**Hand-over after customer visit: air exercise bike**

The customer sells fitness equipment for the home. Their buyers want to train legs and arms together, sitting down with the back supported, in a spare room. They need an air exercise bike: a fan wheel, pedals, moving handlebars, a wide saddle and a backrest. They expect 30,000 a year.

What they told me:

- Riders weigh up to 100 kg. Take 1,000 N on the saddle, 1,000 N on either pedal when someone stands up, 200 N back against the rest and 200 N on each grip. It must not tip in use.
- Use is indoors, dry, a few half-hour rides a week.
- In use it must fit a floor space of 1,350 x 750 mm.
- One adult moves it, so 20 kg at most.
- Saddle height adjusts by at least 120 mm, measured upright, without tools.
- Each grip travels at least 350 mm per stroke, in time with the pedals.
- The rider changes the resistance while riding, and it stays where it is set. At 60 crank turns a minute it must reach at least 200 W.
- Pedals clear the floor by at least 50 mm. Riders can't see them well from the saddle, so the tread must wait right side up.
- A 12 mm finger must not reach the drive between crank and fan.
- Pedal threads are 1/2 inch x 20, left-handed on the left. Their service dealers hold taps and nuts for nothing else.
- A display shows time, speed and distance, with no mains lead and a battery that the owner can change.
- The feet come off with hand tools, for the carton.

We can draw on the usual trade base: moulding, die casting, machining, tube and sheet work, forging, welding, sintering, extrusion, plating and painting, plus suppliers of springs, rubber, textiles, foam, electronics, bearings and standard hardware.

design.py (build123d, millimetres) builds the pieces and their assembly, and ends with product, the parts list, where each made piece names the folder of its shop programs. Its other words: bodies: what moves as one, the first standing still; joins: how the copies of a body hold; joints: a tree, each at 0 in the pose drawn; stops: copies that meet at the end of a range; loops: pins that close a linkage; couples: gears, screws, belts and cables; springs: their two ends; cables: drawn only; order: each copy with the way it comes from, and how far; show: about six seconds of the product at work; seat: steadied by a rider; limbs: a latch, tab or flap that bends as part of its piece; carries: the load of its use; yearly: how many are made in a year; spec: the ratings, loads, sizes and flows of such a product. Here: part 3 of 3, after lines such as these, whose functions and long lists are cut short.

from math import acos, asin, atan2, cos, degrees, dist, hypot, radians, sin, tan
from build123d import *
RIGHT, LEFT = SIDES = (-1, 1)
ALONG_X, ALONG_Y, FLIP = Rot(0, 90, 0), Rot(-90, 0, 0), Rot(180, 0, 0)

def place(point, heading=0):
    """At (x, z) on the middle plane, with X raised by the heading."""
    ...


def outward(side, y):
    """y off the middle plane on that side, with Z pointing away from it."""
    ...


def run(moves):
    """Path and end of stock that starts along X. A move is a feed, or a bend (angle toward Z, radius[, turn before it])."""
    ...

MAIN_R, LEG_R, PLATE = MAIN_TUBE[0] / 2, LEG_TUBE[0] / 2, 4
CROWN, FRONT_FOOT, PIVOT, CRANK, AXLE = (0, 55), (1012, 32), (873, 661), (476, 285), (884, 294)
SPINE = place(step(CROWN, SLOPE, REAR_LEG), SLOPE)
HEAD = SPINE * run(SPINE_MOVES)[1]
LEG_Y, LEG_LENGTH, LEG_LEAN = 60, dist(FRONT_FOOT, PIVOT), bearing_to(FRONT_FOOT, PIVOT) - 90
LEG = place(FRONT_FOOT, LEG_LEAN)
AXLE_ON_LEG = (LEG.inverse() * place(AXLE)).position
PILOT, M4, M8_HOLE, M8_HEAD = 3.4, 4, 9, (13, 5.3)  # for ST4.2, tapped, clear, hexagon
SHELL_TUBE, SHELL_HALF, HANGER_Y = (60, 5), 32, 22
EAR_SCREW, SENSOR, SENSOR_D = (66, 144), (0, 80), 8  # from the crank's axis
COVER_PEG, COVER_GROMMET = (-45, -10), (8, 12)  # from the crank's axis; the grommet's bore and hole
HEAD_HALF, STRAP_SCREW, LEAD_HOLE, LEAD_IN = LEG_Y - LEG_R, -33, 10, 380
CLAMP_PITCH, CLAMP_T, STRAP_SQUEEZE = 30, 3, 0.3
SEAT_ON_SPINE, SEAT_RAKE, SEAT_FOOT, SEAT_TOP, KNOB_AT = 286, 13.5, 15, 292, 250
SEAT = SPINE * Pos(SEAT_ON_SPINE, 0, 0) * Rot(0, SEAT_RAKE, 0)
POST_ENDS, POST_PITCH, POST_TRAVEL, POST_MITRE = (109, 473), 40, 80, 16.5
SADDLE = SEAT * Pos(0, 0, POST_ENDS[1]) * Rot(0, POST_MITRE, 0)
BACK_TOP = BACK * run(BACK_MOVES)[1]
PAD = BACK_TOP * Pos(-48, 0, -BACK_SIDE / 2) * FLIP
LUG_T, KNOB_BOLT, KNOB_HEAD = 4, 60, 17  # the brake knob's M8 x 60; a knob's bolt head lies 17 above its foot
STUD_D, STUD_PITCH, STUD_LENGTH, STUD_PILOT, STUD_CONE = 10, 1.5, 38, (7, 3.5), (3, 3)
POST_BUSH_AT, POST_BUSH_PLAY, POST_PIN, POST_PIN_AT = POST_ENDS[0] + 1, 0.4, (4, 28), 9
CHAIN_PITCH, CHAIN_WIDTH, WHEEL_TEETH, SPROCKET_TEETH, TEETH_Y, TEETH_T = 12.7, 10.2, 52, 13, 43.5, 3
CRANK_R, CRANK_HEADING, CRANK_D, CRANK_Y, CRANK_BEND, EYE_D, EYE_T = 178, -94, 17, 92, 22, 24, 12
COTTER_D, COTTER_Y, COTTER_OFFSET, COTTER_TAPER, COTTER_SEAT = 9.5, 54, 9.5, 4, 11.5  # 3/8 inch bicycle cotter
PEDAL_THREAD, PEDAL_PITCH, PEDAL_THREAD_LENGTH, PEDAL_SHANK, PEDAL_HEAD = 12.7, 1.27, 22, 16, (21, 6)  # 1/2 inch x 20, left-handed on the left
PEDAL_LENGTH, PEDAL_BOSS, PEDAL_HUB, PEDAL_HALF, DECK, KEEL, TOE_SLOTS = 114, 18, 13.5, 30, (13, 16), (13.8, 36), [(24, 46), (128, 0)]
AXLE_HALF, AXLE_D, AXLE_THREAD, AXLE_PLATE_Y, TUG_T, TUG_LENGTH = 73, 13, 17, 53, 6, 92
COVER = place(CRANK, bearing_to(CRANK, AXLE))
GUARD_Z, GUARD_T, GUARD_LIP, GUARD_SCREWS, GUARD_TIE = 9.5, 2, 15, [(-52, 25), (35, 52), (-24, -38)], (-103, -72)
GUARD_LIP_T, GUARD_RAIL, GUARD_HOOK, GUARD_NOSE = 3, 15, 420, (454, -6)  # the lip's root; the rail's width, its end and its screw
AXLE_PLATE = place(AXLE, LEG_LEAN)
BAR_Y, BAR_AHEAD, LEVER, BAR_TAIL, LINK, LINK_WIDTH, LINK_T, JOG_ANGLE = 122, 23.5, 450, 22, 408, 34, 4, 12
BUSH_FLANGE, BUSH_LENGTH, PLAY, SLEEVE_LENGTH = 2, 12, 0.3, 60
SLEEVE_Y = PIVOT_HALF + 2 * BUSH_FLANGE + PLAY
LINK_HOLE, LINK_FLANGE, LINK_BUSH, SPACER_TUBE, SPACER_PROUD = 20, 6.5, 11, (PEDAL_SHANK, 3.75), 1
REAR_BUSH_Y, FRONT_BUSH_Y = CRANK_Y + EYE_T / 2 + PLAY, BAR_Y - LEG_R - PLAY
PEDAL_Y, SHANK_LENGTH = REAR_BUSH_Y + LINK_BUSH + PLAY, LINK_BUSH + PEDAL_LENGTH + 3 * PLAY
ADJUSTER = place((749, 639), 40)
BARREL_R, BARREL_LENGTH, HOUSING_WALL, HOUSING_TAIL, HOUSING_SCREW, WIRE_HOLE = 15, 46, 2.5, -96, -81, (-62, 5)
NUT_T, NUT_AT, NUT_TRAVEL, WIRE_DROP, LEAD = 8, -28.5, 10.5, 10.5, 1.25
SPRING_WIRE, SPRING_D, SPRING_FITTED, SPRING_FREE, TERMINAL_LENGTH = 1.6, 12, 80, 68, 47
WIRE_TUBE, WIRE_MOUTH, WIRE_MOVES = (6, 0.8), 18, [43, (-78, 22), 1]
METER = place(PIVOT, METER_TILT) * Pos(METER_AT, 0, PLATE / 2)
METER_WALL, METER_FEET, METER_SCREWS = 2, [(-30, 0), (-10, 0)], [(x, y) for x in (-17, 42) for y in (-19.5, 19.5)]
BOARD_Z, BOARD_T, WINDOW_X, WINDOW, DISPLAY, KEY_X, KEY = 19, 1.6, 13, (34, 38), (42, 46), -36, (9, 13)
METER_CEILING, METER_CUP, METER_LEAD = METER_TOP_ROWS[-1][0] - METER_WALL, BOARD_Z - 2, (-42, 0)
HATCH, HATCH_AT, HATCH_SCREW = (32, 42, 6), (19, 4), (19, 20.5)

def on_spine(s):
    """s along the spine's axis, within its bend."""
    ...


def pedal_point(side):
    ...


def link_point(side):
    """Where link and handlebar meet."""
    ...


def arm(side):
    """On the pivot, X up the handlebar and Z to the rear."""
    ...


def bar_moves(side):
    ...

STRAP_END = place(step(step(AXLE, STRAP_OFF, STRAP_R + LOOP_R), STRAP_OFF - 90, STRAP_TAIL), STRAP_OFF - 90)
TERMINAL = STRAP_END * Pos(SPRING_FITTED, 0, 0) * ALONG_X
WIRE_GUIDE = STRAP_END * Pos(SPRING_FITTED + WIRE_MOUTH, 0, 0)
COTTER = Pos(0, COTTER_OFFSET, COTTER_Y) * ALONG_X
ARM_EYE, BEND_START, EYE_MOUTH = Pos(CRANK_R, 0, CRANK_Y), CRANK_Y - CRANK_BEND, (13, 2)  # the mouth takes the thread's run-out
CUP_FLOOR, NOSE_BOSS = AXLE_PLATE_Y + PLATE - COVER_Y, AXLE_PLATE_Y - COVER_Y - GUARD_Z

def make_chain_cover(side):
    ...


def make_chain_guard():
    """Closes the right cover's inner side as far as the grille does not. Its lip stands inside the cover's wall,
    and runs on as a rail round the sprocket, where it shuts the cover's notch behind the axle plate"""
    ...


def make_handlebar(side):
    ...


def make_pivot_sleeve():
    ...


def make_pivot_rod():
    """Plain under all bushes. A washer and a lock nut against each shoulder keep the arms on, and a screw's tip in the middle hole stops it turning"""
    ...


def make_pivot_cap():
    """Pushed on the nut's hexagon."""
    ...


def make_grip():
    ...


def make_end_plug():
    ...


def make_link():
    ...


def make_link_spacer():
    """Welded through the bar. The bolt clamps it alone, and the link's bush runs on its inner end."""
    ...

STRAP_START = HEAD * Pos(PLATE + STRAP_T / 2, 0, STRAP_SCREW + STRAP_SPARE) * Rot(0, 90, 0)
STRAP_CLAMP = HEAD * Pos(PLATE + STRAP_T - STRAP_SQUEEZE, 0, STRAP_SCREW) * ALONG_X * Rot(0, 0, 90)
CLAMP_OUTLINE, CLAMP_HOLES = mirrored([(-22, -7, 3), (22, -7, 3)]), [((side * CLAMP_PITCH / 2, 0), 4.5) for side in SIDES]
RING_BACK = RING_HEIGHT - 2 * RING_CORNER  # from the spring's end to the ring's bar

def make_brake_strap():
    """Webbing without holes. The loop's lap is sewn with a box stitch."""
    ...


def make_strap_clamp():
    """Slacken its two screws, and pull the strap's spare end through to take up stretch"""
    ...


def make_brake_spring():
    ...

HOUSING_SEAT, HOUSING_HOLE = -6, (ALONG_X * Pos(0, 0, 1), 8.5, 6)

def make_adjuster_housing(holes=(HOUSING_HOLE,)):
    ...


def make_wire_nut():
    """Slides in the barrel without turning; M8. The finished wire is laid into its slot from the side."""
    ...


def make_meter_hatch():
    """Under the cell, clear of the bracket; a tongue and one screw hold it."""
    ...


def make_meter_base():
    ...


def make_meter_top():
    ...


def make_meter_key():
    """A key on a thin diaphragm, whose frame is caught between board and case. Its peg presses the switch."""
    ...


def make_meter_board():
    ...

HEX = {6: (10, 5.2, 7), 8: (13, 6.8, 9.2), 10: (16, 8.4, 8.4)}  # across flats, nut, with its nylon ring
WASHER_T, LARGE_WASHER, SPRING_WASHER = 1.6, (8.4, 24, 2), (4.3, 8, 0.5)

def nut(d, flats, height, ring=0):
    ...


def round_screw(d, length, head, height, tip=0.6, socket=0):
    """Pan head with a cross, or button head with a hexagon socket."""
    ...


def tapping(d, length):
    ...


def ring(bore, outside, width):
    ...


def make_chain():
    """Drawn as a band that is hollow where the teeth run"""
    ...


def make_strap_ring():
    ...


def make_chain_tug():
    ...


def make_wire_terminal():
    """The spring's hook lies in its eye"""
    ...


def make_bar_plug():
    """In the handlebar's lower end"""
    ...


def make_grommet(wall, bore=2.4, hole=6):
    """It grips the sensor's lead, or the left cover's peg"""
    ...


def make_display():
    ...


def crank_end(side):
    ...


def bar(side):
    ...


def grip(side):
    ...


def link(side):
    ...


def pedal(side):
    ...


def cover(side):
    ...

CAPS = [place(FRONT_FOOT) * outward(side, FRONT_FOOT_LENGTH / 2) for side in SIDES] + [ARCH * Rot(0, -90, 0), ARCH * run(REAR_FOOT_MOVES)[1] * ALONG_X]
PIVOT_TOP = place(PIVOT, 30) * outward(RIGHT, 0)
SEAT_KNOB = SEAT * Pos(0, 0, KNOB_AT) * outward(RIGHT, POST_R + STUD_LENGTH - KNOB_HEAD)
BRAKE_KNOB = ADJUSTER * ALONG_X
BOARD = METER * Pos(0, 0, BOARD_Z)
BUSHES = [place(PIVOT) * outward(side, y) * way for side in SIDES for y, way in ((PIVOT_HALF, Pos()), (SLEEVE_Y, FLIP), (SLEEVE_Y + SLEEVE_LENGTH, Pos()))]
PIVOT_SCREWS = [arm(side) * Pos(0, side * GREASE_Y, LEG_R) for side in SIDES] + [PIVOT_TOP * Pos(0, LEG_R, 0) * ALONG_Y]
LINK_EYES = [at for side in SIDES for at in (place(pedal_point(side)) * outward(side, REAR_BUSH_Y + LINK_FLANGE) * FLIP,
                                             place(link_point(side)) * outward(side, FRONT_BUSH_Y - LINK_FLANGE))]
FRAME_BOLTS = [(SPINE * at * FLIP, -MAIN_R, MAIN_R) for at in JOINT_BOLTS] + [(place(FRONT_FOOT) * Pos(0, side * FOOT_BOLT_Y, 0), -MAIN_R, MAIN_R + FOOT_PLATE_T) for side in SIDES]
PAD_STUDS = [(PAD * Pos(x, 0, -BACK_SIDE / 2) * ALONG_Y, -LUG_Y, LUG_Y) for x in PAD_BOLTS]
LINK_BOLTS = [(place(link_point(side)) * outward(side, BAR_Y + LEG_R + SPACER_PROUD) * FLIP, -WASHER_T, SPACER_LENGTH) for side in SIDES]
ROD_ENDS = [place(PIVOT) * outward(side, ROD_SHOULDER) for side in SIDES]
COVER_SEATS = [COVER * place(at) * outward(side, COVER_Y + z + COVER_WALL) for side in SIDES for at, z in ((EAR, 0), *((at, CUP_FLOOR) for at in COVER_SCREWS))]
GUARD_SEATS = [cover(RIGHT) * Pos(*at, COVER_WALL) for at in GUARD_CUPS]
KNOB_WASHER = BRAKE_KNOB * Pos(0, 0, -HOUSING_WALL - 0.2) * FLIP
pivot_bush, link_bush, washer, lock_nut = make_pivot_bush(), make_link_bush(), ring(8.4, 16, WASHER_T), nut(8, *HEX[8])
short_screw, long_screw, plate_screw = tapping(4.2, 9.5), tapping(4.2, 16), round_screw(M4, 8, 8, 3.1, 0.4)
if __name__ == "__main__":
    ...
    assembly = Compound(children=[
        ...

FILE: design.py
        *[AXLE_PLATE * outward(side, LEG_Y) * make_chain_tug() for side in SIDES],  # Chain tug

        *[AXLE_PLATE * Pos(LEG_R - AXLE_ON_LEG.X, side * LEG_Y, 0) * ALONG_X * nut(6, *HEX[6]) for side in SIDES],  # Tug nut
        *[place(AXLE) * outward(side, LEG_Y + TUG_T / 2) * nut(10, *HEX[10][:2]) for side in SIDES],  # Axle nut
        COVER * outward(RIGHT, TEETH_Y + TEETH_T / 2) * make_chain(),  # Chain-1
        cover(RIGHT) * make_chain_cover(RIGHT),  # Right chain cover-1
        cover(LEFT) * make_chain_cover(LEFT),  # Left chain cover-1
        place(CRANK) * place(COVER_PEG) * outward(LEFT, HANGER_Y) * make_grommet(PLATE, *COVER_GROMMET),  # Cover grommet-1
        *[at * ring(*SPRING_WASHER) for at in COVER_SEATS + GUARD_SEATS],  # Spring washer

        *[at * Pos(0, 0, SPRING_WASHER[2]) * plate_screw for at in COVER_SEATS],  # Cover screw
        cover(RIGHT) * make_chain_guard(),  # Chain guard-1
        *[at * Pos(0, 0, SPRING_WASHER[2]) * plate_screw for at in GUARD_SEATS],  # Guard screw
        cover(RIGHT) * Pos(*GUARD_TIE, GUARD_Z) * FLIP * long_screw,  # Tie screw-1
        cover(RIGHT) * Pos(*GUARD_NOSE, CUP_FLOOR) * long_screw,  # Tie screw-2

        STRAP_START * make_brake_strap(),  # Brake strap-1
        STRAP_CLAMP * make_strap_clamp(),  # Strap clamp-1
        *[STRAP_CLAMP * Pos(*at, CLAMP_T) * plate_screw for at, _ in CLAMP_HOLES],  # Strap screw
        STRAP_END * Pos(-RING_BACK, 0, 0) * make_strap_ring(),  # Strap ring-1
        STRAP_END * ALONG_X * make_brake_spring(),  # Brake spring-1
        TERMINAL * make_wire_terminal(),  # Wire terminal-1
        ADJUSTER * make_adjuster_housing(),  # Adjuster housing-1
        ADJUSTER * Pos(HOUSING_SCREW, 0, HOUSING_SEAT) * short_screw,  # Housing screw-1
        KNOB_WASHER * ring(*LARGE_WASHER),  # Knob washer-1
        KNOB_WASHER * Pos(0, 0, LARGE_WASHER[2]) * lock_nut,  # Knob nut-1
        ADJUSTER * Pos(NUT_AT - NUT_T / 2, 0, 0) * ALONG_X * Rot(0, 0, 90) * make_wire_nut(),  # Wire nut-1
        PIVOT_TOP * make_pivot_rod(),  # Pivot rod-1
        *[at * ring(4.1, 10.2, 1) for at in PIVOT_SCREWS],  # Lock washer
        *[at * Pos(0, 0, 1) * round_screw(M4, 5, 8, 3.1, 0.4) for at in PIVOT_SCREWS[:2]],  # Grease screw
        PIVOT_SCREWS[2] * Pos(0, 0, 1) * plate_screw,  # Pivot screw-1
        *[at * ring(*LARGE_WASHER) for at in ROD_ENDS],  # Pivot washer
        *[at * Pos(0, 0, LARGE_WASHER[2]) * lock_nut for at in ROD_ENDS],  # Pivot nut
        *[at * pivot_bush for at in BUSHES],  # Pivot bush
        *[arm(side) * outward(side, SLEEVE_Y) * Rot(0, 0, 90 + 90 * side) * make_pivot_sleeve() for side in SIDES],  # Pivot sleeve
        *[at * make_pivot_cap() for at in ROD_ENDS],  # Pivot cap
        bar(RIGHT) * make_handlebar(RIGHT),  # Right handlebar-1
        bar(LEFT) * make_handlebar(LEFT),  # Left handlebar-1
        *[grip(side) * make_grip() for side in SIDES],  # Grip
        *[bar(side) * run(bar_moves(side))[1] * ALONG_X * make_end_plug() for side in SIDES],  # End plug
        *[bar(side) * Rot(0, -90, 0) * make_bar_plug() for side in SIDES],  # Bar plug
        *[link(side) * outward(side, REAR_BUSH_Y + LINK_FLANGE + LINK_T / 2) * Pos(-LINK_WIDTH / 2, 0, 0) * make_link() for side in SIDES],  # Link
        *[at * link_bush for at in LINK_EYES],  # Link bush
        *[at * make_link_spacer() for at, _, _ in LINK_BOLTS],  # Link spacer
        METER * make_meter_base(),  # Meter base-1
        METER * make_meter_top(),  # Meter top-1
        METER * make_meter_hatch(),  # Meter hatch-1
        METER * Pos(*HATCH_SCREW) * FLIP * tapping(2.9, 9.5),  # Hatch screw-1
        BOARD * make_meter_board(),  # Meter board-1
        BOARD * Pos(WINDOW_X, 0, BOARD_T) * make_display(),  # Display-1
        BOARD * Pos(KEY_X, 0, BOARD_T) * make_meter_key(),  # Meter key-1
        *[METER * Pos(*at, METER_CUP) * FLIP * tapping(2.9, 9.5) for at in METER_SCREWS],  # Case screw
        *[METER * Pos(*at, -PLATE) * FLIP * long_screw for at in METER_FEET],  # Meter screw
    ])


def copies(name, *numbers):
    return [f"{name}-{n}" for n in numbers]


def both(name):
    return copies(name, 1, 2)


def point(at):
    return list(at.position)


def way(at, axis=(0, 0, 1)):
    return list((at * Pos(*axis)).position - at.position)


def put(names, at, travel=80, axis=(0, 0, 1)):
    return {"put": [names] if isinstance(names, str) else names, "from": way(at, axis), "travel": travel}


def group(name, *steps):
    return {"group": name, "steps": list(steps)}


def bolted(bolt, number, at):
    return [put(bolt, at * FLIP, 90), put(f"Washer-{number}", at, 25), put(f"Lock nut-{number}", at, 25)]


def hinge(name, on, moves, at, **more):
    return {"name": name, "type": "hinge", "on": on, "moves": moves, "at": point(place(at)), "axis": [0, 1, 0], **more}


def made(material, finish, *names):
    return {name: {"folder": name.lower().replace(" ", "_"), "material": material, "finish": finish} for name in names}


def bought(name, finish="zinc steel", material="steel", **more):
    return {"bought": name, "finish": finish, "material": material, **more}


def thread(male, d, pitch, start, end):
    return {"threads": [{"male": male, "d": d, "pitch": pitch, "from": start, "to": end}]}


HANDS = [(RIGHT, 1, "right", "Right"), (LEFT, 2, "left", "Left")]
TO_RIGHT, TO_LEFT = outward(RIGHT, 0), outward(LEFT, 0)
S235, PAINT, PLASTIC = "mild steel S235", "black paint", "black plastic"

pieces = {
    **made(S235, PAINT, "Spine", "Seat gusset", "Head gusset", "Wire guide", "Front leg", "Pivot tube", "Crank shell", "Axle plate", "Chain stay", "Foot plate",
           "Front foot", "Rear leg", "Spigot", "Rear foot", "Pivot sleeve", "Link", "Link spacer"),
    **made("structural steel S355", PAINT, "Seat tube", "Head plate", "Hanger plate", "Meter bracket", "Seat post", "Backrest tube", "Right handlebar", "Left handlebar"),
    **made("structural steel S355", PAINT, "Saddle plate", "Saddle rib"),
    **made("structural steel S355", "blackened steel", "Crank spindle", "Chain wheel"),
    **made(S235, "zinc steel", "Axle spacer", "Strap clamp", "Pedal weight"),
    **made("cold-heading steel C10C", "zinc steel", "Seat stud"),
    **made("steel C45", "zinc steel", "Pivot rod", "Fan axle"),
    **made(S235, "zinc steel", "Fan hub"),
    **made("alloy steel 42CrMo4", "chrome", "Right crank arm", "Left crank arm"),
    **made("bolt steel 23MnB4", "blackened steel", "Right pedal spindle", "Left pedal spindle"),
    **made("sintered steel", "blackened steel", "Sprocket", "Wire nut"),
    **made("stainless steel 430", "stainless steel", "Heat band"),
    **made("spring steel", "blackened steel", "Brake spring"),
    **made("PP", PLASTIC, "Rear trim", "Front trim", "Post guide", "Seat knob", "Brake knob", "Grille", "Right chain cover", "Left chain cover"),
    **made("PP", PLASTIC, "Chain guard", "Post bush", "Joint collar"),
    **made("PA6-GF30", PLASTIC, "Fan"),  # the rim runs hot under the strap, and takes the band's glue
    **made("PA6-GF30", PLASTIC, "Adjuster housing"),  # it stops the wire nut against a hand's full torque
    **made("PA6-GF30", PLASTIC, "Right pedal", "Left pedal"),  # they carry a standing rider
    **made("ABS", PLASTIC, "Saddle base", "Pad shell", "Meter base", "Meter top", "Meter hatch"),
    **made("PA6", PLASTIC, "Pivot bush", "Link bush"),
    "Pedal bush": {"folder": "pivot_bush", "material": "PA6", "finish": PLASTIC},
    **made("TPE", "black rubber", "Foot cap", "Pivot cap", "End plug"),
    **made("rubber", "black rubber", "Toe strap"),
    **made("silicone", "light grey plastic", "Meter key"),
    **made("foam", "black foam", "Saddle foam", "Pad foam", "Grip"),
    **made("fabric", PLASTIC, "Saddle cover", "Pad cover"),  # vinyl-coated cloth
    **made("fabric", "black fabric", "Brake strap"),  # polyester webbing
    **made("FR4", "green plastic", "Meter board"),  # its CR2032 cell lies over the hatch; the controller switches the display off at rest
    "Weld nut": bought("weld nut DIN 929 M10", PAINT, **thread(False, STUD_D, STUD_PITCH, [0, 0, 0], [0, 0, 8])),
    "Tube plug": bought("ribbed plug for 30 x 30 tube", "black rubber", "TPE", grams=5),
    "Bar plug": bought("ribbed plug for 25 mm tube", "black rubber", "TPE", grams=3),
    **{name: bought(f"cable grommet 2.5 x 6 for a {wall} mm wall", "black rubber", "rubber", grams=0.3) for name, wall in (("Grommet", PLATE), ("Spine grommet", 2))},
    "Cover grommet": bought(f"grommet {COVER_GROMMET[0]} x {COVER_GROMMET[1]} for a {PLATE} mm wall", "black rubber", "rubber", grams=0.7),
    "Knob bolt": {"bought": f"ISO4017 M8x{KNOB_BOLT}"},
    "Frame bolt": {"bought": "ISO7380 M8x65", "finish": "zinc steel"},
    "Short bolt": {"bought": "ISO7380 M8x50", "finish": "zinc steel"},
    "Link bolt": {"bought": "ISO7380 M8x55", "finish": "zinc steel"},
    "Saddle bolt": {"bought": "ISO4017 M8x35"},
    **{name: {"bought": "ISO7089 M8"} for name in ("Washer", "Head washer")},
    "Cotter washer": {"bought": "ISO7089 M6"},
    **{name: bought("large washer ISO 7093 M8") for name in ("Link washer", "Knob washer", "Pivot washer")},
    **{name: {"bought": "ISO7040 M8"} for name in ("Lock nut", "Link nut", "Knob nut", "Sensor nut", "Pivot nut")},
    **{name: {"bought": "ISO7040 M6"} for name in ("Tug nut", "Cotter nut")},
    "Axle nut": {"bought": "ISO4032 M10"},
    "Spring washer": bought("curved spring washer DIN 137 A M4", material="spring steel"),  # it follows the covers' creep; drawn flat
    "Lock washer": bought("toothed contact washer NFE 25-511 M4"),
    **{f"{name} screw": {"bought": f"ISO7045 M4x{length}"}  # with a locking patch on the thread
       for name, length in (("Cover", 8), ("Guard", 8), ("Strap", 8), ("Pivot", 8), ("Grease", 5))},
    "Trim screw": {"bought": "TAPPING 4.2x9.5", "finish": "blackened steel"},
    **{name: {"bought": "TAPPING 4.2x16", "finish": "blackened steel"} for name in ("Grille screw", "Tie screw", "Meter screw", "Keel screw")},
    "Housing screw": {"bought": "TAPPING 4.2x9.5"},
    **{name: {"bought": "TAPPING 2.9x9.5"} for name in ("Case screw", "Hatch screw")},
    "Band bedding": bought("neutral-cure silicone adhesive, for 200 C", "black rubber", "silicone", grams=40),
    "Strap ring": bought("welded triangle ring for 20 mm webbing, 3 mm wire"),
    **{f"Crank bearing {ring_name}": bought("ball bearing 6907-2RS 35 x 55 x 10") for ring_name in ("inner", "outer")},
    **{f"Fan bearing {ring_name}": {"bought": "BEARING 6000"} for ring_name in ("inner", "outer")},
    "Circlip": bought("circlip DIN 471 35 x 1.5", "blackened steel", "spring steel", flexible=True),
    "Cotter": bought("crank cotter 9.5 x 43, M6", **thread(True, 6, 1, [0, 0, COTTER_SEAT - 2.5], [0, 0, COTTER_SEAT + 10])),
    "Post pin": bought(f"spring pin ISO 8752 {POST_PIN[0]} x {POST_PIN[1]}", "blackened steel", "spring steel"),  # drawn as fitted
    **{f"{hand} pedal nut": bought(f"lock nut 1/2-20 UNF, {low} hand", "blackened steel", **thread(False, PEDAL_THREAD, PEDAL_PITCH, [0, 0, 0], [0, 0, 8])) for _, _, low, hand in HANDS},
    "Chain": bought("bicycle chain 1/2 x 1/8 inch, 98 links", "blackened steel", grams=330),
    "Chain tug": bought("chain tug, M6 with a 10 mm eye", **thread(True, 6, 1, [55, 0, 0], [TUG_LENGTH, 0, 0])),
    "Wire terminal": bought("swaged eye terminal for 1.5 mm wire rope"),
    "Magnet": {"bought": "MAGNET 10x3"},
    "Reed sensor": bought("reed sensor M8 x 26 with lead, 3 V", PLASTIC, "PA6", grams=5, **thread(True, SENSOR_D, 1.25, [0, 0, -14], [0, 0, 0])),
    "Display": bought("LCD module 42 x 46, I2C, 3 V", "grey plastic", "glass", grams=15),
}
pieces["Wire nut"] |= thread(False, 8, LEAD, [0, 0, 0], [0, 0, NUT_T])
pieces["Seat stud"] |= thread(True, STUD_D, STUD_PITCH, [0, 0, -STUD_LENGTH], [0, 0, -KNOB_HEAD])
for name in ("Right crank arm", "Left crank arm"):
    pieces[name] |= thread(False, PEDAL_THREAD, PEDAL_PITCH, point(ARM_EYE * Pos(0, 0, -EYE_T / 2)), point(ARM_EYE * Pos(0, 0, EYE_T / 2 - EYE_MOUTH[1])))
for name in ("Right pedal spindle", "Left pedal spindle"):
    pieces[name] |= thread(True, PEDAL_THREAD, PEDAL_PITCH, [0, 0, -SHANK_LENGTH - PEDAL_THREAD_LENGTH], [0, 0, -SHANK_LENGTH - EYE_MOUTH[1]])

bodies = {
    "frame": ["Spine-1"],
    "crank": ["Crank spindle-1", "Chain wheel-1", "Circlip-1", "Magnet-1", *both("Crank bearing inner"), *both("Cotter"), *both("Cotter washer"), *both("Cotter nut"),
              *(f"{hand} {part}-1" for *_, hand in HANDS for part in ("crank arm", "pedal spindle", "pedal nut"))],
    "fan": ["Fan-1", "Fan hub-1", "Band bedding-1", "Heat band-1", "Sprocket-1", *both("Grille"), *both("Fan bearing outer"), *copies("Grille screw", *range(1, 9))],
    "seat": ["Seat post-1", "Post bush-1", "Post pin-1", "Backrest tube-1", "Tube plug-1", "Saddle plate-1", "Saddle rib-1", "Saddle base-1", "Saddle foam-1", "Saddle cover-1",
             "Pad shell-1", "Pad foam-1", "Pad cover-1", *copies("Saddle bolt", 1, 2, 3), *both("Short bolt"), *copies("Washer", *range(5, 10)), *copies("Lock nut", *range(5, 10))],
    "seat knob": ["Seat knob-1", "Seat stud-1"],
    "brake knob": ["Brake knob-1", "Knob bolt-1", "Knob washer-1", "Knob nut-1"],
    "wire nut": ["Wire nut-1"],
    "wire terminal": ["Wire terminal-1"],
}
joins = [[a, b, "weld"] for a, b in [  # MIG
    ("Spine-1", "Head plate-1"), ("Spine-1", "Seat tube-1"), ("Spine-1", "Wire guide-1"), ("Spine-1", "Seat gusset-1"), ("Seat tube-1", "Seat gusset-1"),
    ("Seat tube-1", "Weld nut-1"), ("Pivot tube-1", "Meter bracket-1"), ("Pivot tube-1", "Head plate-1"), ("Rear leg-1", "Spigot-1"),
    ("Rear leg-1", "Rear foot-1"), ("Seat post-1", "Backrest tube-1"), ("Crank spindle-1", "Chain wheel-1"),
    ("Seat post-1", "Saddle plate-1"), ("Seat post-1", "Saddle rib-1"), ("Saddle plate-1", "Saddle rib-1")]]
joins += [
    ["Post guide-1", "Seat tube-1", "snap"], ["Tube plug-1", "Backrest tube-1", "press"], ["Sprocket-1", "Fan hub-1", "press"],
    ["Band bedding-1", "Fan-1", "glue"], ["Heat band-1", "Band bedding-1", "glue"],
    ["Magnet-1", "Chain wheel-1", "glue"], ["Display-1", "Meter board-1", "solder"], ["Post pin-1", "Seat post-1", "press"], ["Strap clamp-1", "Brake strap-1", "clamp"],
    ["Spine grommet-1", "Spine-1", "snap"], ["Grommet-1", "Head plate-1", "snap"], ["Grommet-2", "Meter bracket-1", "snap"],
    ["Cover grommet-1", "Hanger plate-2", "snap"], ["Left chain cover-1", "Cover grommet-1", "press"],
    ["Fan-1", "Fan hub-1", "overmould"], ["Seat knob-1", "Seat stud-1", "overmould"], ["Brake knob-1", "Knob bolt-1", "overmould"],
    ["Saddle foam-1", "Saddle base-1", "glue"], ["Saddle cover-1", "Saddle foam-1", "glue"], ["Saddle cover-1", "Saddle base-1", "glue"],
    ["Pad foam-1", "Pad shell-1", "glue"], ["Pad cover-1", "Pad foam-1", "glue"],
    *([f"Foot cap-{k}", "Front foot-1" if k < 3 else "Rear foot-1", "press"] for k in range(1, 5))]
joints = [
    hinge("crank", "frame", "crank", CRANK, holds_by="hand"),  # the rider's feet hold the crank and the pedals
    hinge("fan", "frame", "fan", AXLE),
    {"name": "seat knob", "type": "screw", "on": "frame", "moves": "seat knob", "at": point(SEAT_KNOB), "axis": way(SEAT_KNOB), "pitch": STUD_PITCH, "range": [0, 13 * 360], "comes_out": True},
    {"name": "seat", "type": "slide", "on": "frame", "moves": "seat", "at": point(SEAT * Pos(0, 0, KNOB_AT)), "axis": way(SEAT), "range": [-POST_TRAVEL, POST_TRAVEL],
     "after": {"seat knob": 5 * 360}, "holds_by": ["Seat post-1", "Seat stud-1"]},
    {"name": "brake knob", "type": "hinge", "on": "frame", "moves": "brake knob", "at": point(BRAKE_KNOB), "axis": way(BRAKE_KNOB), "range": [-360 * NUT_TRAVEL / LEAD, 360 * NUT_TRAVEL / LEAD],
     "holds_by": ["Brake knob-1", "Adjuster housing-1"]},  # the spring draws the knob against the housing, and the thread locks itself
    {"name": "wire nut", "type": "slide", "on": "frame", "moves": "wire nut", "at": point(ADJUSTER * Pos(NUT_AT, 0, 0)), "axis": way(BRAKE_KNOB), "range": [-NUT_TRAVEL, NUT_TRAVEL]},
    {"name": "wire terminal", "type": "slide", "on": "frame", "moves": "wire terminal", "at": point(TERMINAL), "axis": way(TERMINAL), "range": [-NUT_TRAVEL, NUT_TRAVEL]},
]
loops = []

for side, n, low, hand in HANDS:
    first, pair = 3 * n - 2, (2 * n - 1, 2 * n)  # this side's first of three pivot bushes, and its numbers of what it has twice
    bodies[f"{low} arm"] = [f"{hand} handlebar-1", *(f"{name}-{n}" for name in ("Pivot sleeve", "Lock washer", "Grease screw", "Grip", "End plug", "Bar plug", "Link spacer", "Head washer")),
                            *copies("Pivot bush", first + 1, first + 2), *(f"Link {name}-{n}" for name in ("bolt", "washer", "nut"))]
    bodies[f"{low} link"] = [f"Link-{n}", *copies("Link bush", *pair)]
    bodies[f"{low} pedal"] = [f"{hand} pedal-1", f"Toe strap-{n}", f"Pedal weight-{n}", *copies("Pedal bush", *pair), *copies("Keel screw", *pair)]
    joins += [[f"Front leg-{n}", other, "weld"] for other in ("Head plate-1", "Pivot tube-1", "Foot plate-1", f"Axle plate-{n}")]
    joins += [[f"Head gusset-{n}", other, "weld"] for other in ("Spine-1", "Head plate-1")]
    joins += [[f"Chain stay-{n}", f"{name}-{n}", "weld"] for name in ("Hanger plate", "Axle plate")]
    joins += [[f"Hanger plate-{n}", other, "weld"] for other in ("Spine-1", "Crank shell-1")] + [[f"{hand} handlebar-1", f"{name}-{n}", "weld"] for name in ("Pivot sleeve", "Link spacer")]
    joins += [[a, b, "press"] for a, b in [
        (f"Pivot bush-{first}", "Pivot tube-1"), *((bush_name, f"Pivot sleeve-{n}") for bush_name in copies("Pivot bush", first + 1, first + 2)),
        *((bush_name, f"Link-{n}") for bush_name in copies("Link bush", *pair)),  # flange and washer, or flange and pedal, keep the link on them
        (f"Grip-{n}", f"{hand} handlebar-1"), (f"End plug-{n}", f"{hand} handlebar-1"), (f"Bar plug-{n}", f"{hand} handlebar-1"),
        *((f"Pedal bush-{k}", f"{hand} pedal-1") for k in pair), (f"Pivot cap-{n}", f"Pivot nut-{n}"),
        (f"Crank bearing inner-{n}", "Crank spindle-1"), (f"Fan bearing outer-{n}", "Fan hub-1")]]
    joins += [[f"Toe strap-{n}", f"{hand} pedal-1", "snap"]]  # any of its holes stretches over the lug's head
    joints += [hinge(f"{low} arm", "frame", f"{low} arm", PIVOT), hinge(f"{low} link", "crank", f"{low} link", pedal_point(side)),
               hinge(f"{low} pedal", "crank", f"{low} pedal", pedal_point(side), holds_by="hand")]
    loops += [{"between": [f"{low} link", f"{low} arm"], "at": point(place(link_point(side))), "axis": [0, 1, 0]}]
for joint in joints[-6:]:
    joint["at"][1] = (RIGHT if joint["name"].startswith("right") else LEFT) * {"arm": SLEEVE_Y + SLEEVE_LENGTH / 2, "link": REAR_BUSH_Y + LINK_FLANGE, "pedal": PEDAL_Y + PEDAL_LENGTH / 2}[joint["name"].split()[1]]

# The frame is welded and coated first. The fan and the knobs are moulded on their inserts, not put on them
order = [
    {"put": ["Spine-1"]}, put("Head plate-1", HEAD * ALONG_X), *(put(f"Head gusset-{n}", outward(side, 0)) for side, n, *_ in HANDS), put("Seat tube-1", SEAT), put("Weld nut-1", TO_RIGHT), put("Seat gusset-1", TO_RIGHT),

    {**put("Wire guide-1", SPINE * FLIP, 40), "turn": {"at": point(WIRE_GUIDE * Pos(WIRE_MOVES[0], 0, -WIRE_MOVES[1][1])), "axis": [0, -1, 0], "angle": 80}},
    *(put(f"Hanger plate-{n}", outward(side, 0)) for side, n, *_ in HANDS), put("Crank shell-1", TO_RIGHT),
    *(put(f"Front leg-{n}", outward(side, 0)) for side, n, *_ in HANDS), put(both("Axle plate"), AXLE_PLATE, axis=(-1, 0, 0)),
    put("Foot plate-1", LEG * FLIP), put("Pivot tube-1", LEG), put("Meter bracket-1", METER * ALONG_X), *(put(f"Chain stay-{n}", outward(side, 0)) for side, n, *_ in HANDS),
    put("Reed sensor-1", TO_RIGHT), put("Sensor nut-1", TO_LEFT, 20), put("Cover grommet-1", TO_LEFT, 15),
    {"put": ["Chain guard-1"], "turn": {"at": point(cover(RIGHT) * Pos(GUARD_NOSE[0] - 5, 0, GUARD_Z + NOSE_BOSS)), "axis": [0, 0, 1], "angle": 8},
     "path": [[0, 4, 0], way(LEG, (0, 0, 100)), [0, -120, 0]]},  # its nose is hooked down behind the axle plate, then its rear swings in
    put(copies("Spring washer", 7, 8, 9), TO_RIGHT), put(copies("Guard screw", 1, 2, 3), TO_RIGHT),
    put("Spine grommet-1", SPINE * FLIP, 15), put("Grommet-1", HEAD * ALONG_X, 15), put("Grommet-2", METER, 15),
    group("spindle", {"put": ["Crank spindle-1"]}, put("Chain wheel-1", TO_RIGHT), put("Magnet-1", TO_LEFT), put(["Crank bearing inner-1", "Crank bearing outer-1"], TO_LEFT, 120)),
    put("@spindle", TO_RIGHT, 140), put(["Crank bearing inner-2", "Crank bearing outer-2"], TO_LEFT), put("Circlip-1", TO_LEFT),
    group("wheel", {"put": ["Fan hub-1"]}, put("Fan-1", TO_LEFT, 120), {"put": ["Band bedding-1"], "in_place": "poured"}, put("Heat band-1", TO_RIGHT),
          *(s for side, n, *_ in HANDS for s in (put(f"Grille-{n}", outward(side, 0)), put(copies("Grille screw", *range(4 * n - 3, 4 * n + 1)), outward(side, 0)))),
          put("Sprocket-1", TO_RIGHT), put(["Fan bearing inner-1", "Fan bearing outer-1"], TO_RIGHT), put("Fan axle-1", TO_LEFT, 160), put(["Fan bearing inner-2", "Fan bearing outer-2"], TO_LEFT),
          *(put(f"{name}-{n}", outward(side, 0)) for side, n, *_ in HANDS for name in ("Axle spacer", "Chain tug"))),
    {"put": ["@wheel"], "path": [way(AXLE_PLATE, (-40, 0, 0)), [-250, 0, -433]]}, put("Tie screw-2", TO_RIGHT),
    {"put": ["Chain-1"], "in_place": "threaded"}, put(both("Tug nut"), AXLE_PLATE * ALONG_X), *(put(f"Axle nut-{n}", outward(side, 0)) for side, n, *_ in HANDS),
    group("adjuster", {"put": ["Adjuster housing-1"]}, put("Knob washer-1", ADJUSTER * FLIP), put("Knob nut-1", ADJUSTER * FLIP), put("Wire nut-1", ADJUSTER * FLIP),
          group("brake knob", {"put": ["Knob bolt-1"]}, put("Brake knob-1", BRAKE_KNOB)), put("@brake knob", BRAKE_KNOB)),
    put("@adjuster", ADJUSTER), put("Housing screw-1", ADJUSTER), put("Wire terminal-1", TERMINAL * FLIP, 50),
    {"put": ["Brake spring-1"], "path": [[-15, 0, -8], [0, 0, -300]]}, put("Strap ring-1", STRAP_END, 20, (-1, 0, 0)),
    {"put": ["Brake strap-1"], "in_place": "wound"}, put("Strap clamp-1", STRAP_CLAMP, 15), put(both("Strap screw"), STRAP_CLAMP, 15),
    put("Front trim-1", SEAT), put("Rear trim-1", SPINE, 150, (-0.5, 0, 0.866)), put(both("Trim screw"), SPINE, 30),
    *(s for side, n, _, hand in HANDS for s in (
        put(f"{hand} crank arm-1", crank_end(side)), put(f"Cotter-{n}", crank_end(side) * COTTER * FLIP, 50),
        *({"put": [f"Cotter {name}-{n}"], "path": [way(crank_end(side), move) for move in ((15, 0, 0), (0, 20, 0), (0, 0, 150))]} for name in ("washer", "nut")))),
    *(s for side, n, _, hand in HANDS for s in (  # once the cotters are retightened after a loaded run
        {"put": [f"{hand} chain cover-1"], "along": f"{hand} crank arm-1"},  # its hole goes over the eye and round the bend
        *(put(copies(name, *range(3 * n - 2, 3 * n + 1)), outward(side, 0)) for name in ("Spring washer", "Cover screw")), *[put("Tie screw-1", TO_LEFT, 30)] * (side == RIGHT))),
    group("rear leg", {"put": ["Rear leg-1"]}, put("Spigot-1", SPINE * ALONG_X, 120), put("Rear foot-1", SPINE, axis=(-1, 0, 0)), put("Joint collar-1", SPINE * ALONG_X, 100),
          put("Foot cap-3", CAPS[2]), put("Foot cap-4", CAPS[3])),
    put("@rear leg", SPINE, 120, (-1, 0, 0)), put("Front foot-1", FLIP), put("Foot cap-1", CAPS[0]), put("Foot cap-2", CAPS[1]),
    *(s for k, (at, *_) in enumerate(FRAME_BOLTS, 1) for s in bolted(f"Frame bolt-{k}", k, at)),
    put("Pivot bush-1", TO_RIGHT), put("Pivot bush-4", TO_LEFT), put("Pivot rod-1", TO_RIGHT, 320), put("Lock washer-3", PIVOT_SCREWS[2]), put("Pivot screw-1", PIVOT_SCREWS[2])]
for side, n, low, hand in HANDS:
    out, back = outward(side, 0), outward(-side, 0)
    order += [
        group(f"{low} arm", {"put": [f"{hand} handlebar-1"]}, put(f"Pivot sleeve-{n}", arm(side), 30), put(f"Link spacer-{n}", out),
              put(f"Pivot bush-{3 * n - 1}", back), put(f"Pivot bush-{3 * n}", out),
              {"put": [f"Grip-{n}"], "along": f"{hand} handlebar-1"}, put(f"End plug-{n}", bar(side) * run(bar_moves(side))[1] * ALONG_X), put(f"Bar plug-{n}", bar(side), axis=(-1, 0, 0))),
        put(f"@{low} arm", out, 100), put(f"Lock washer-{n}", arm(side)), put(f"Grease screw-{n}", arm(side)), *(put(f"Pivot {name}-{n}", out) for name in ("washer", "nut", "cap")),
        group(f"{low} link", {"put": [f"Link-{n}"]}, put(f"Link bush-{2 * n - 1}", back), put(f"Link bush-{2 * n}", out)),
        {"put": [f"@{low} link"], "turn": {"at": point(place(link_point(side))), "axis": [0, 1, 0], "angle": -8 if side == RIGHT else 16}, "path": [[0, -side * 12, 0], [-60, 0, 0], [0, side * 200, 0]]},
        put(f"Head washer-{n}", out), put(f"Link bolt-{n}", out, 90), put(f"Link washer-{n}", back, 20), put(f"Link nut-{n}", back, 17),
        group(f"{low} pedal", {"put": [f"{hand} pedal-1"]}, put(f"Pedal weight-{n}", FLIP), put(copies("Keel screw", 2 * n - 1, 2 * n), FLIP),
              put(f"Pedal bush-{2 * n - 1}", back), put(f"Pedal bush-{2 * n}", out), {"put": [f"Toe strap-{n}"], "in_place": "threaded"}, put(f"{hand} pedal spindle-1", out, 160)),
        put(f"@{low} pedal", out), put(f"{hand} pedal nut-1", back, 15)]
order += [
    group("seat", {"put": ["Seat post-1"]}, put("Backrest tube-1", SEAT), put("Saddle plate-1", SADDLE), put("Saddle rib-1", SADDLE, axis=(1, 0, -0.2)), put("Tube plug-1", BACK_TOP * ALONG_X),
          put("Post guide-1", SEAT * FLIP, 200), put("Post bush-1", SEAT * FLIP), put("Post pin-1", TO_RIGHT),
          group("saddle", {"put": ["Saddle base-1"]}, put(copies("Saddle bolt", 1, 2, 3), SADDLE), put("Saddle foam-1", SADDLE), put("Saddle cover-1", SADDLE, 100)),
          put("@saddle", SADDLE), *(put(copies(name, 7, 8, 9), SADDLE * FLIP, 30) for name in ("Washer", "Lock nut")),
          group("pad", {"put": ["Pad shell-1"]}, put("Pad foam-1", PAD), put("Pad cover-1", PAD)), put("@pad", PAD),
          *(s for k, (at, *_) in enumerate(PAD_STUDS, 1) for s in bolted(f"Short bolt-{k}", k + 4, at))),
    put("@seat", SEAT, 220), group("seat knob", {"put": ["Seat stud-1"]}, put("Seat knob-1", SEAT_KNOB)), put("@seat knob", SEAT_KNOB),
    group("meter", {"put": ["Meter board-1"]}, put("Display-1", METER), put("Meter key-1", METER), put("Meter top-1", METER), put("Meter base-1", METER * FLIP),
          put(copies("Case screw", 1, 2, 3, 4), METER * FLIP)),
    put("@meter", METER), put(both("Meter screw"), METER * FLIP, 30),
    {**put("Meter hatch-1", METER * Rot(-25, 0, 0), 20, (0, 1, 0)), "turn": {"at": point(METER * Pos(HATCH_AT[0], HATCH_AT[1] - HATCH[1] / 2, 0)), "axis": way(METER, (-1, 0, 0)), "angle": 25}},
    put("Hatch screw-1", METER * FLIP, 20)]

product = {
    "name": "Air exercise bike with backrest",
    "yearly": 30000,
    "pieces": pieces,
    "bodies": bodies,
    "joins": joins,
    "joints": joints,
    "loops": loops,
    "stops": [{"joint": "seat", "at": -POST_TRAVEL, "between": ["Seat post-1", "Spine-1"]}, {"joint": "seat", "at": POST_TRAVEL, "between": ["Post bush-1", "Post guide-1"]}],
    "couples": [
        {"follows": "fan", "drive": "crank", "between": ["Sprocket-1", "Chain wheel-1"], "belt": "Chain-1", "ratio": WHEEL_TEETH / SPROCKET_TEETH},
        {"follows": "wire nut", "drive": "brake knob", "ratio": -LEAD / 360, "between": ["Wire nut-1", "Knob bolt-1"]},
        {"follows": "wire terminal", "drive": "wire nut", "ratio": 1, "cable": True}],
    "limbs": [{"name": "key", "of": "Meter key-1", "box": [[-KEY[0] - 0.5, -KEY[1] - 0.5, 1], [KEY[0] + 0.5, KEY[1] + 0.5, 15]],
               "at": point(METER * Pos(KEY_X + KEY[0] + 0.5, 0, METER_CEILING)), "axis": way(METER, (0, -1, 0)), "range": [0, 3.3]}],
    # The spring is hooked in the strap's ring. The strap stands with the frame and presses on the heat band
    "springs": [{"copy": "Brake spring-1", "from": ["frame", point(STRAP_END)], "to": ["wire terminal", point(TERMINAL)]}],
    "cables": [
        # The brake wire comes finished, 1.5 mm rope in a 3 mm nylon liner, with its terminal and a 4 mm nipple. It is pushed up through the wire guide,
        # nipple first, drawn out at the hole under the housing and laid into the wire nut
        {"d": 3, "finish": "black plastic", "through": [
            ["wire nut", point(ADJUSTER * Pos(NUT_AT, 0, -WIRE_DROP)), way(ADJUSTER, (-1, 0, 0))], ["frame", point(ADJUSTER * Pos(WIRE_HOLE[0] - 2, 4, -17.5)), way(ADJUSTER, (-1, 0, -0.1))],
            *(["frame", point(at), way(at, (-1, 0, 0))] for at in (WIRE_GUIDE * run(WIRE_MOVES)[1], WIRE_GUIDE * run(WIRE_MOVES[:1])[1])),
            ["wire terminal", point(TERMINAL * Pos(0, 0, TERMINAL_LENGTH)), way(TERMINAL * FLIP)]]},
        {"d": 2.5, "finish": "black rubber", "through": [  # two-core sensor lead, through the spine to the meter's socket; its plug is fitted last
            ["frame", point(place(CRANK) * place(SENSOR) * outward(RIGHT, 12)), [0, 1, 0]], ["frame", point(SPINE * Pos(LEAD_IN, 0, -MAIN_R)), way(SPINE)],
            ["frame", point(on_spine(480) * Pos(0, 12, 0)), way(on_spine(480) * ALONG_X)], ["frame", point(on_spine(700) * Pos(0, 10, 0)), way(on_spine(700) * ALONG_X)],
            ["frame", point(HEAD * Pos(0, 0, LEAD_HOLE)), way(HEAD * ALONG_X)], ["frame", point(METER * Pos(*METER_LEAD, 0)), way(METER)],
            ["frame", point(BOARD * Pos(*METER_LEAD, -2)), way(METER)]]}],
    "order": order,
    "show": [{"move": {"crank": 1080, "right pedal": -1080, "left pedal": -1080}, "seconds": 4.5, "steady": True}, {"move": {"brake knob": -1440}, "seconds": 1.5}],
    "carries": [{"on": ["Saddle cover-1"], "newtons": 1000}],
    "seat": "Saddle cover-1",
    "spec": {"size": [1160, 640, 1210], "grams": 24000, "volts": 3,
             "loads": [{"on": f"{hand} pedal-1", "newtons": 1000, "way": [0, 0, -1], "at": point(pedal(side) * Pos(PEDAL_LENGTH / 2, 0, DECK[1]))} for side, *_, hand in HANDS]
             + [{"on": "Pad cover-1", "newtons": 200, "way": [-1, 0, 0]}]},
}
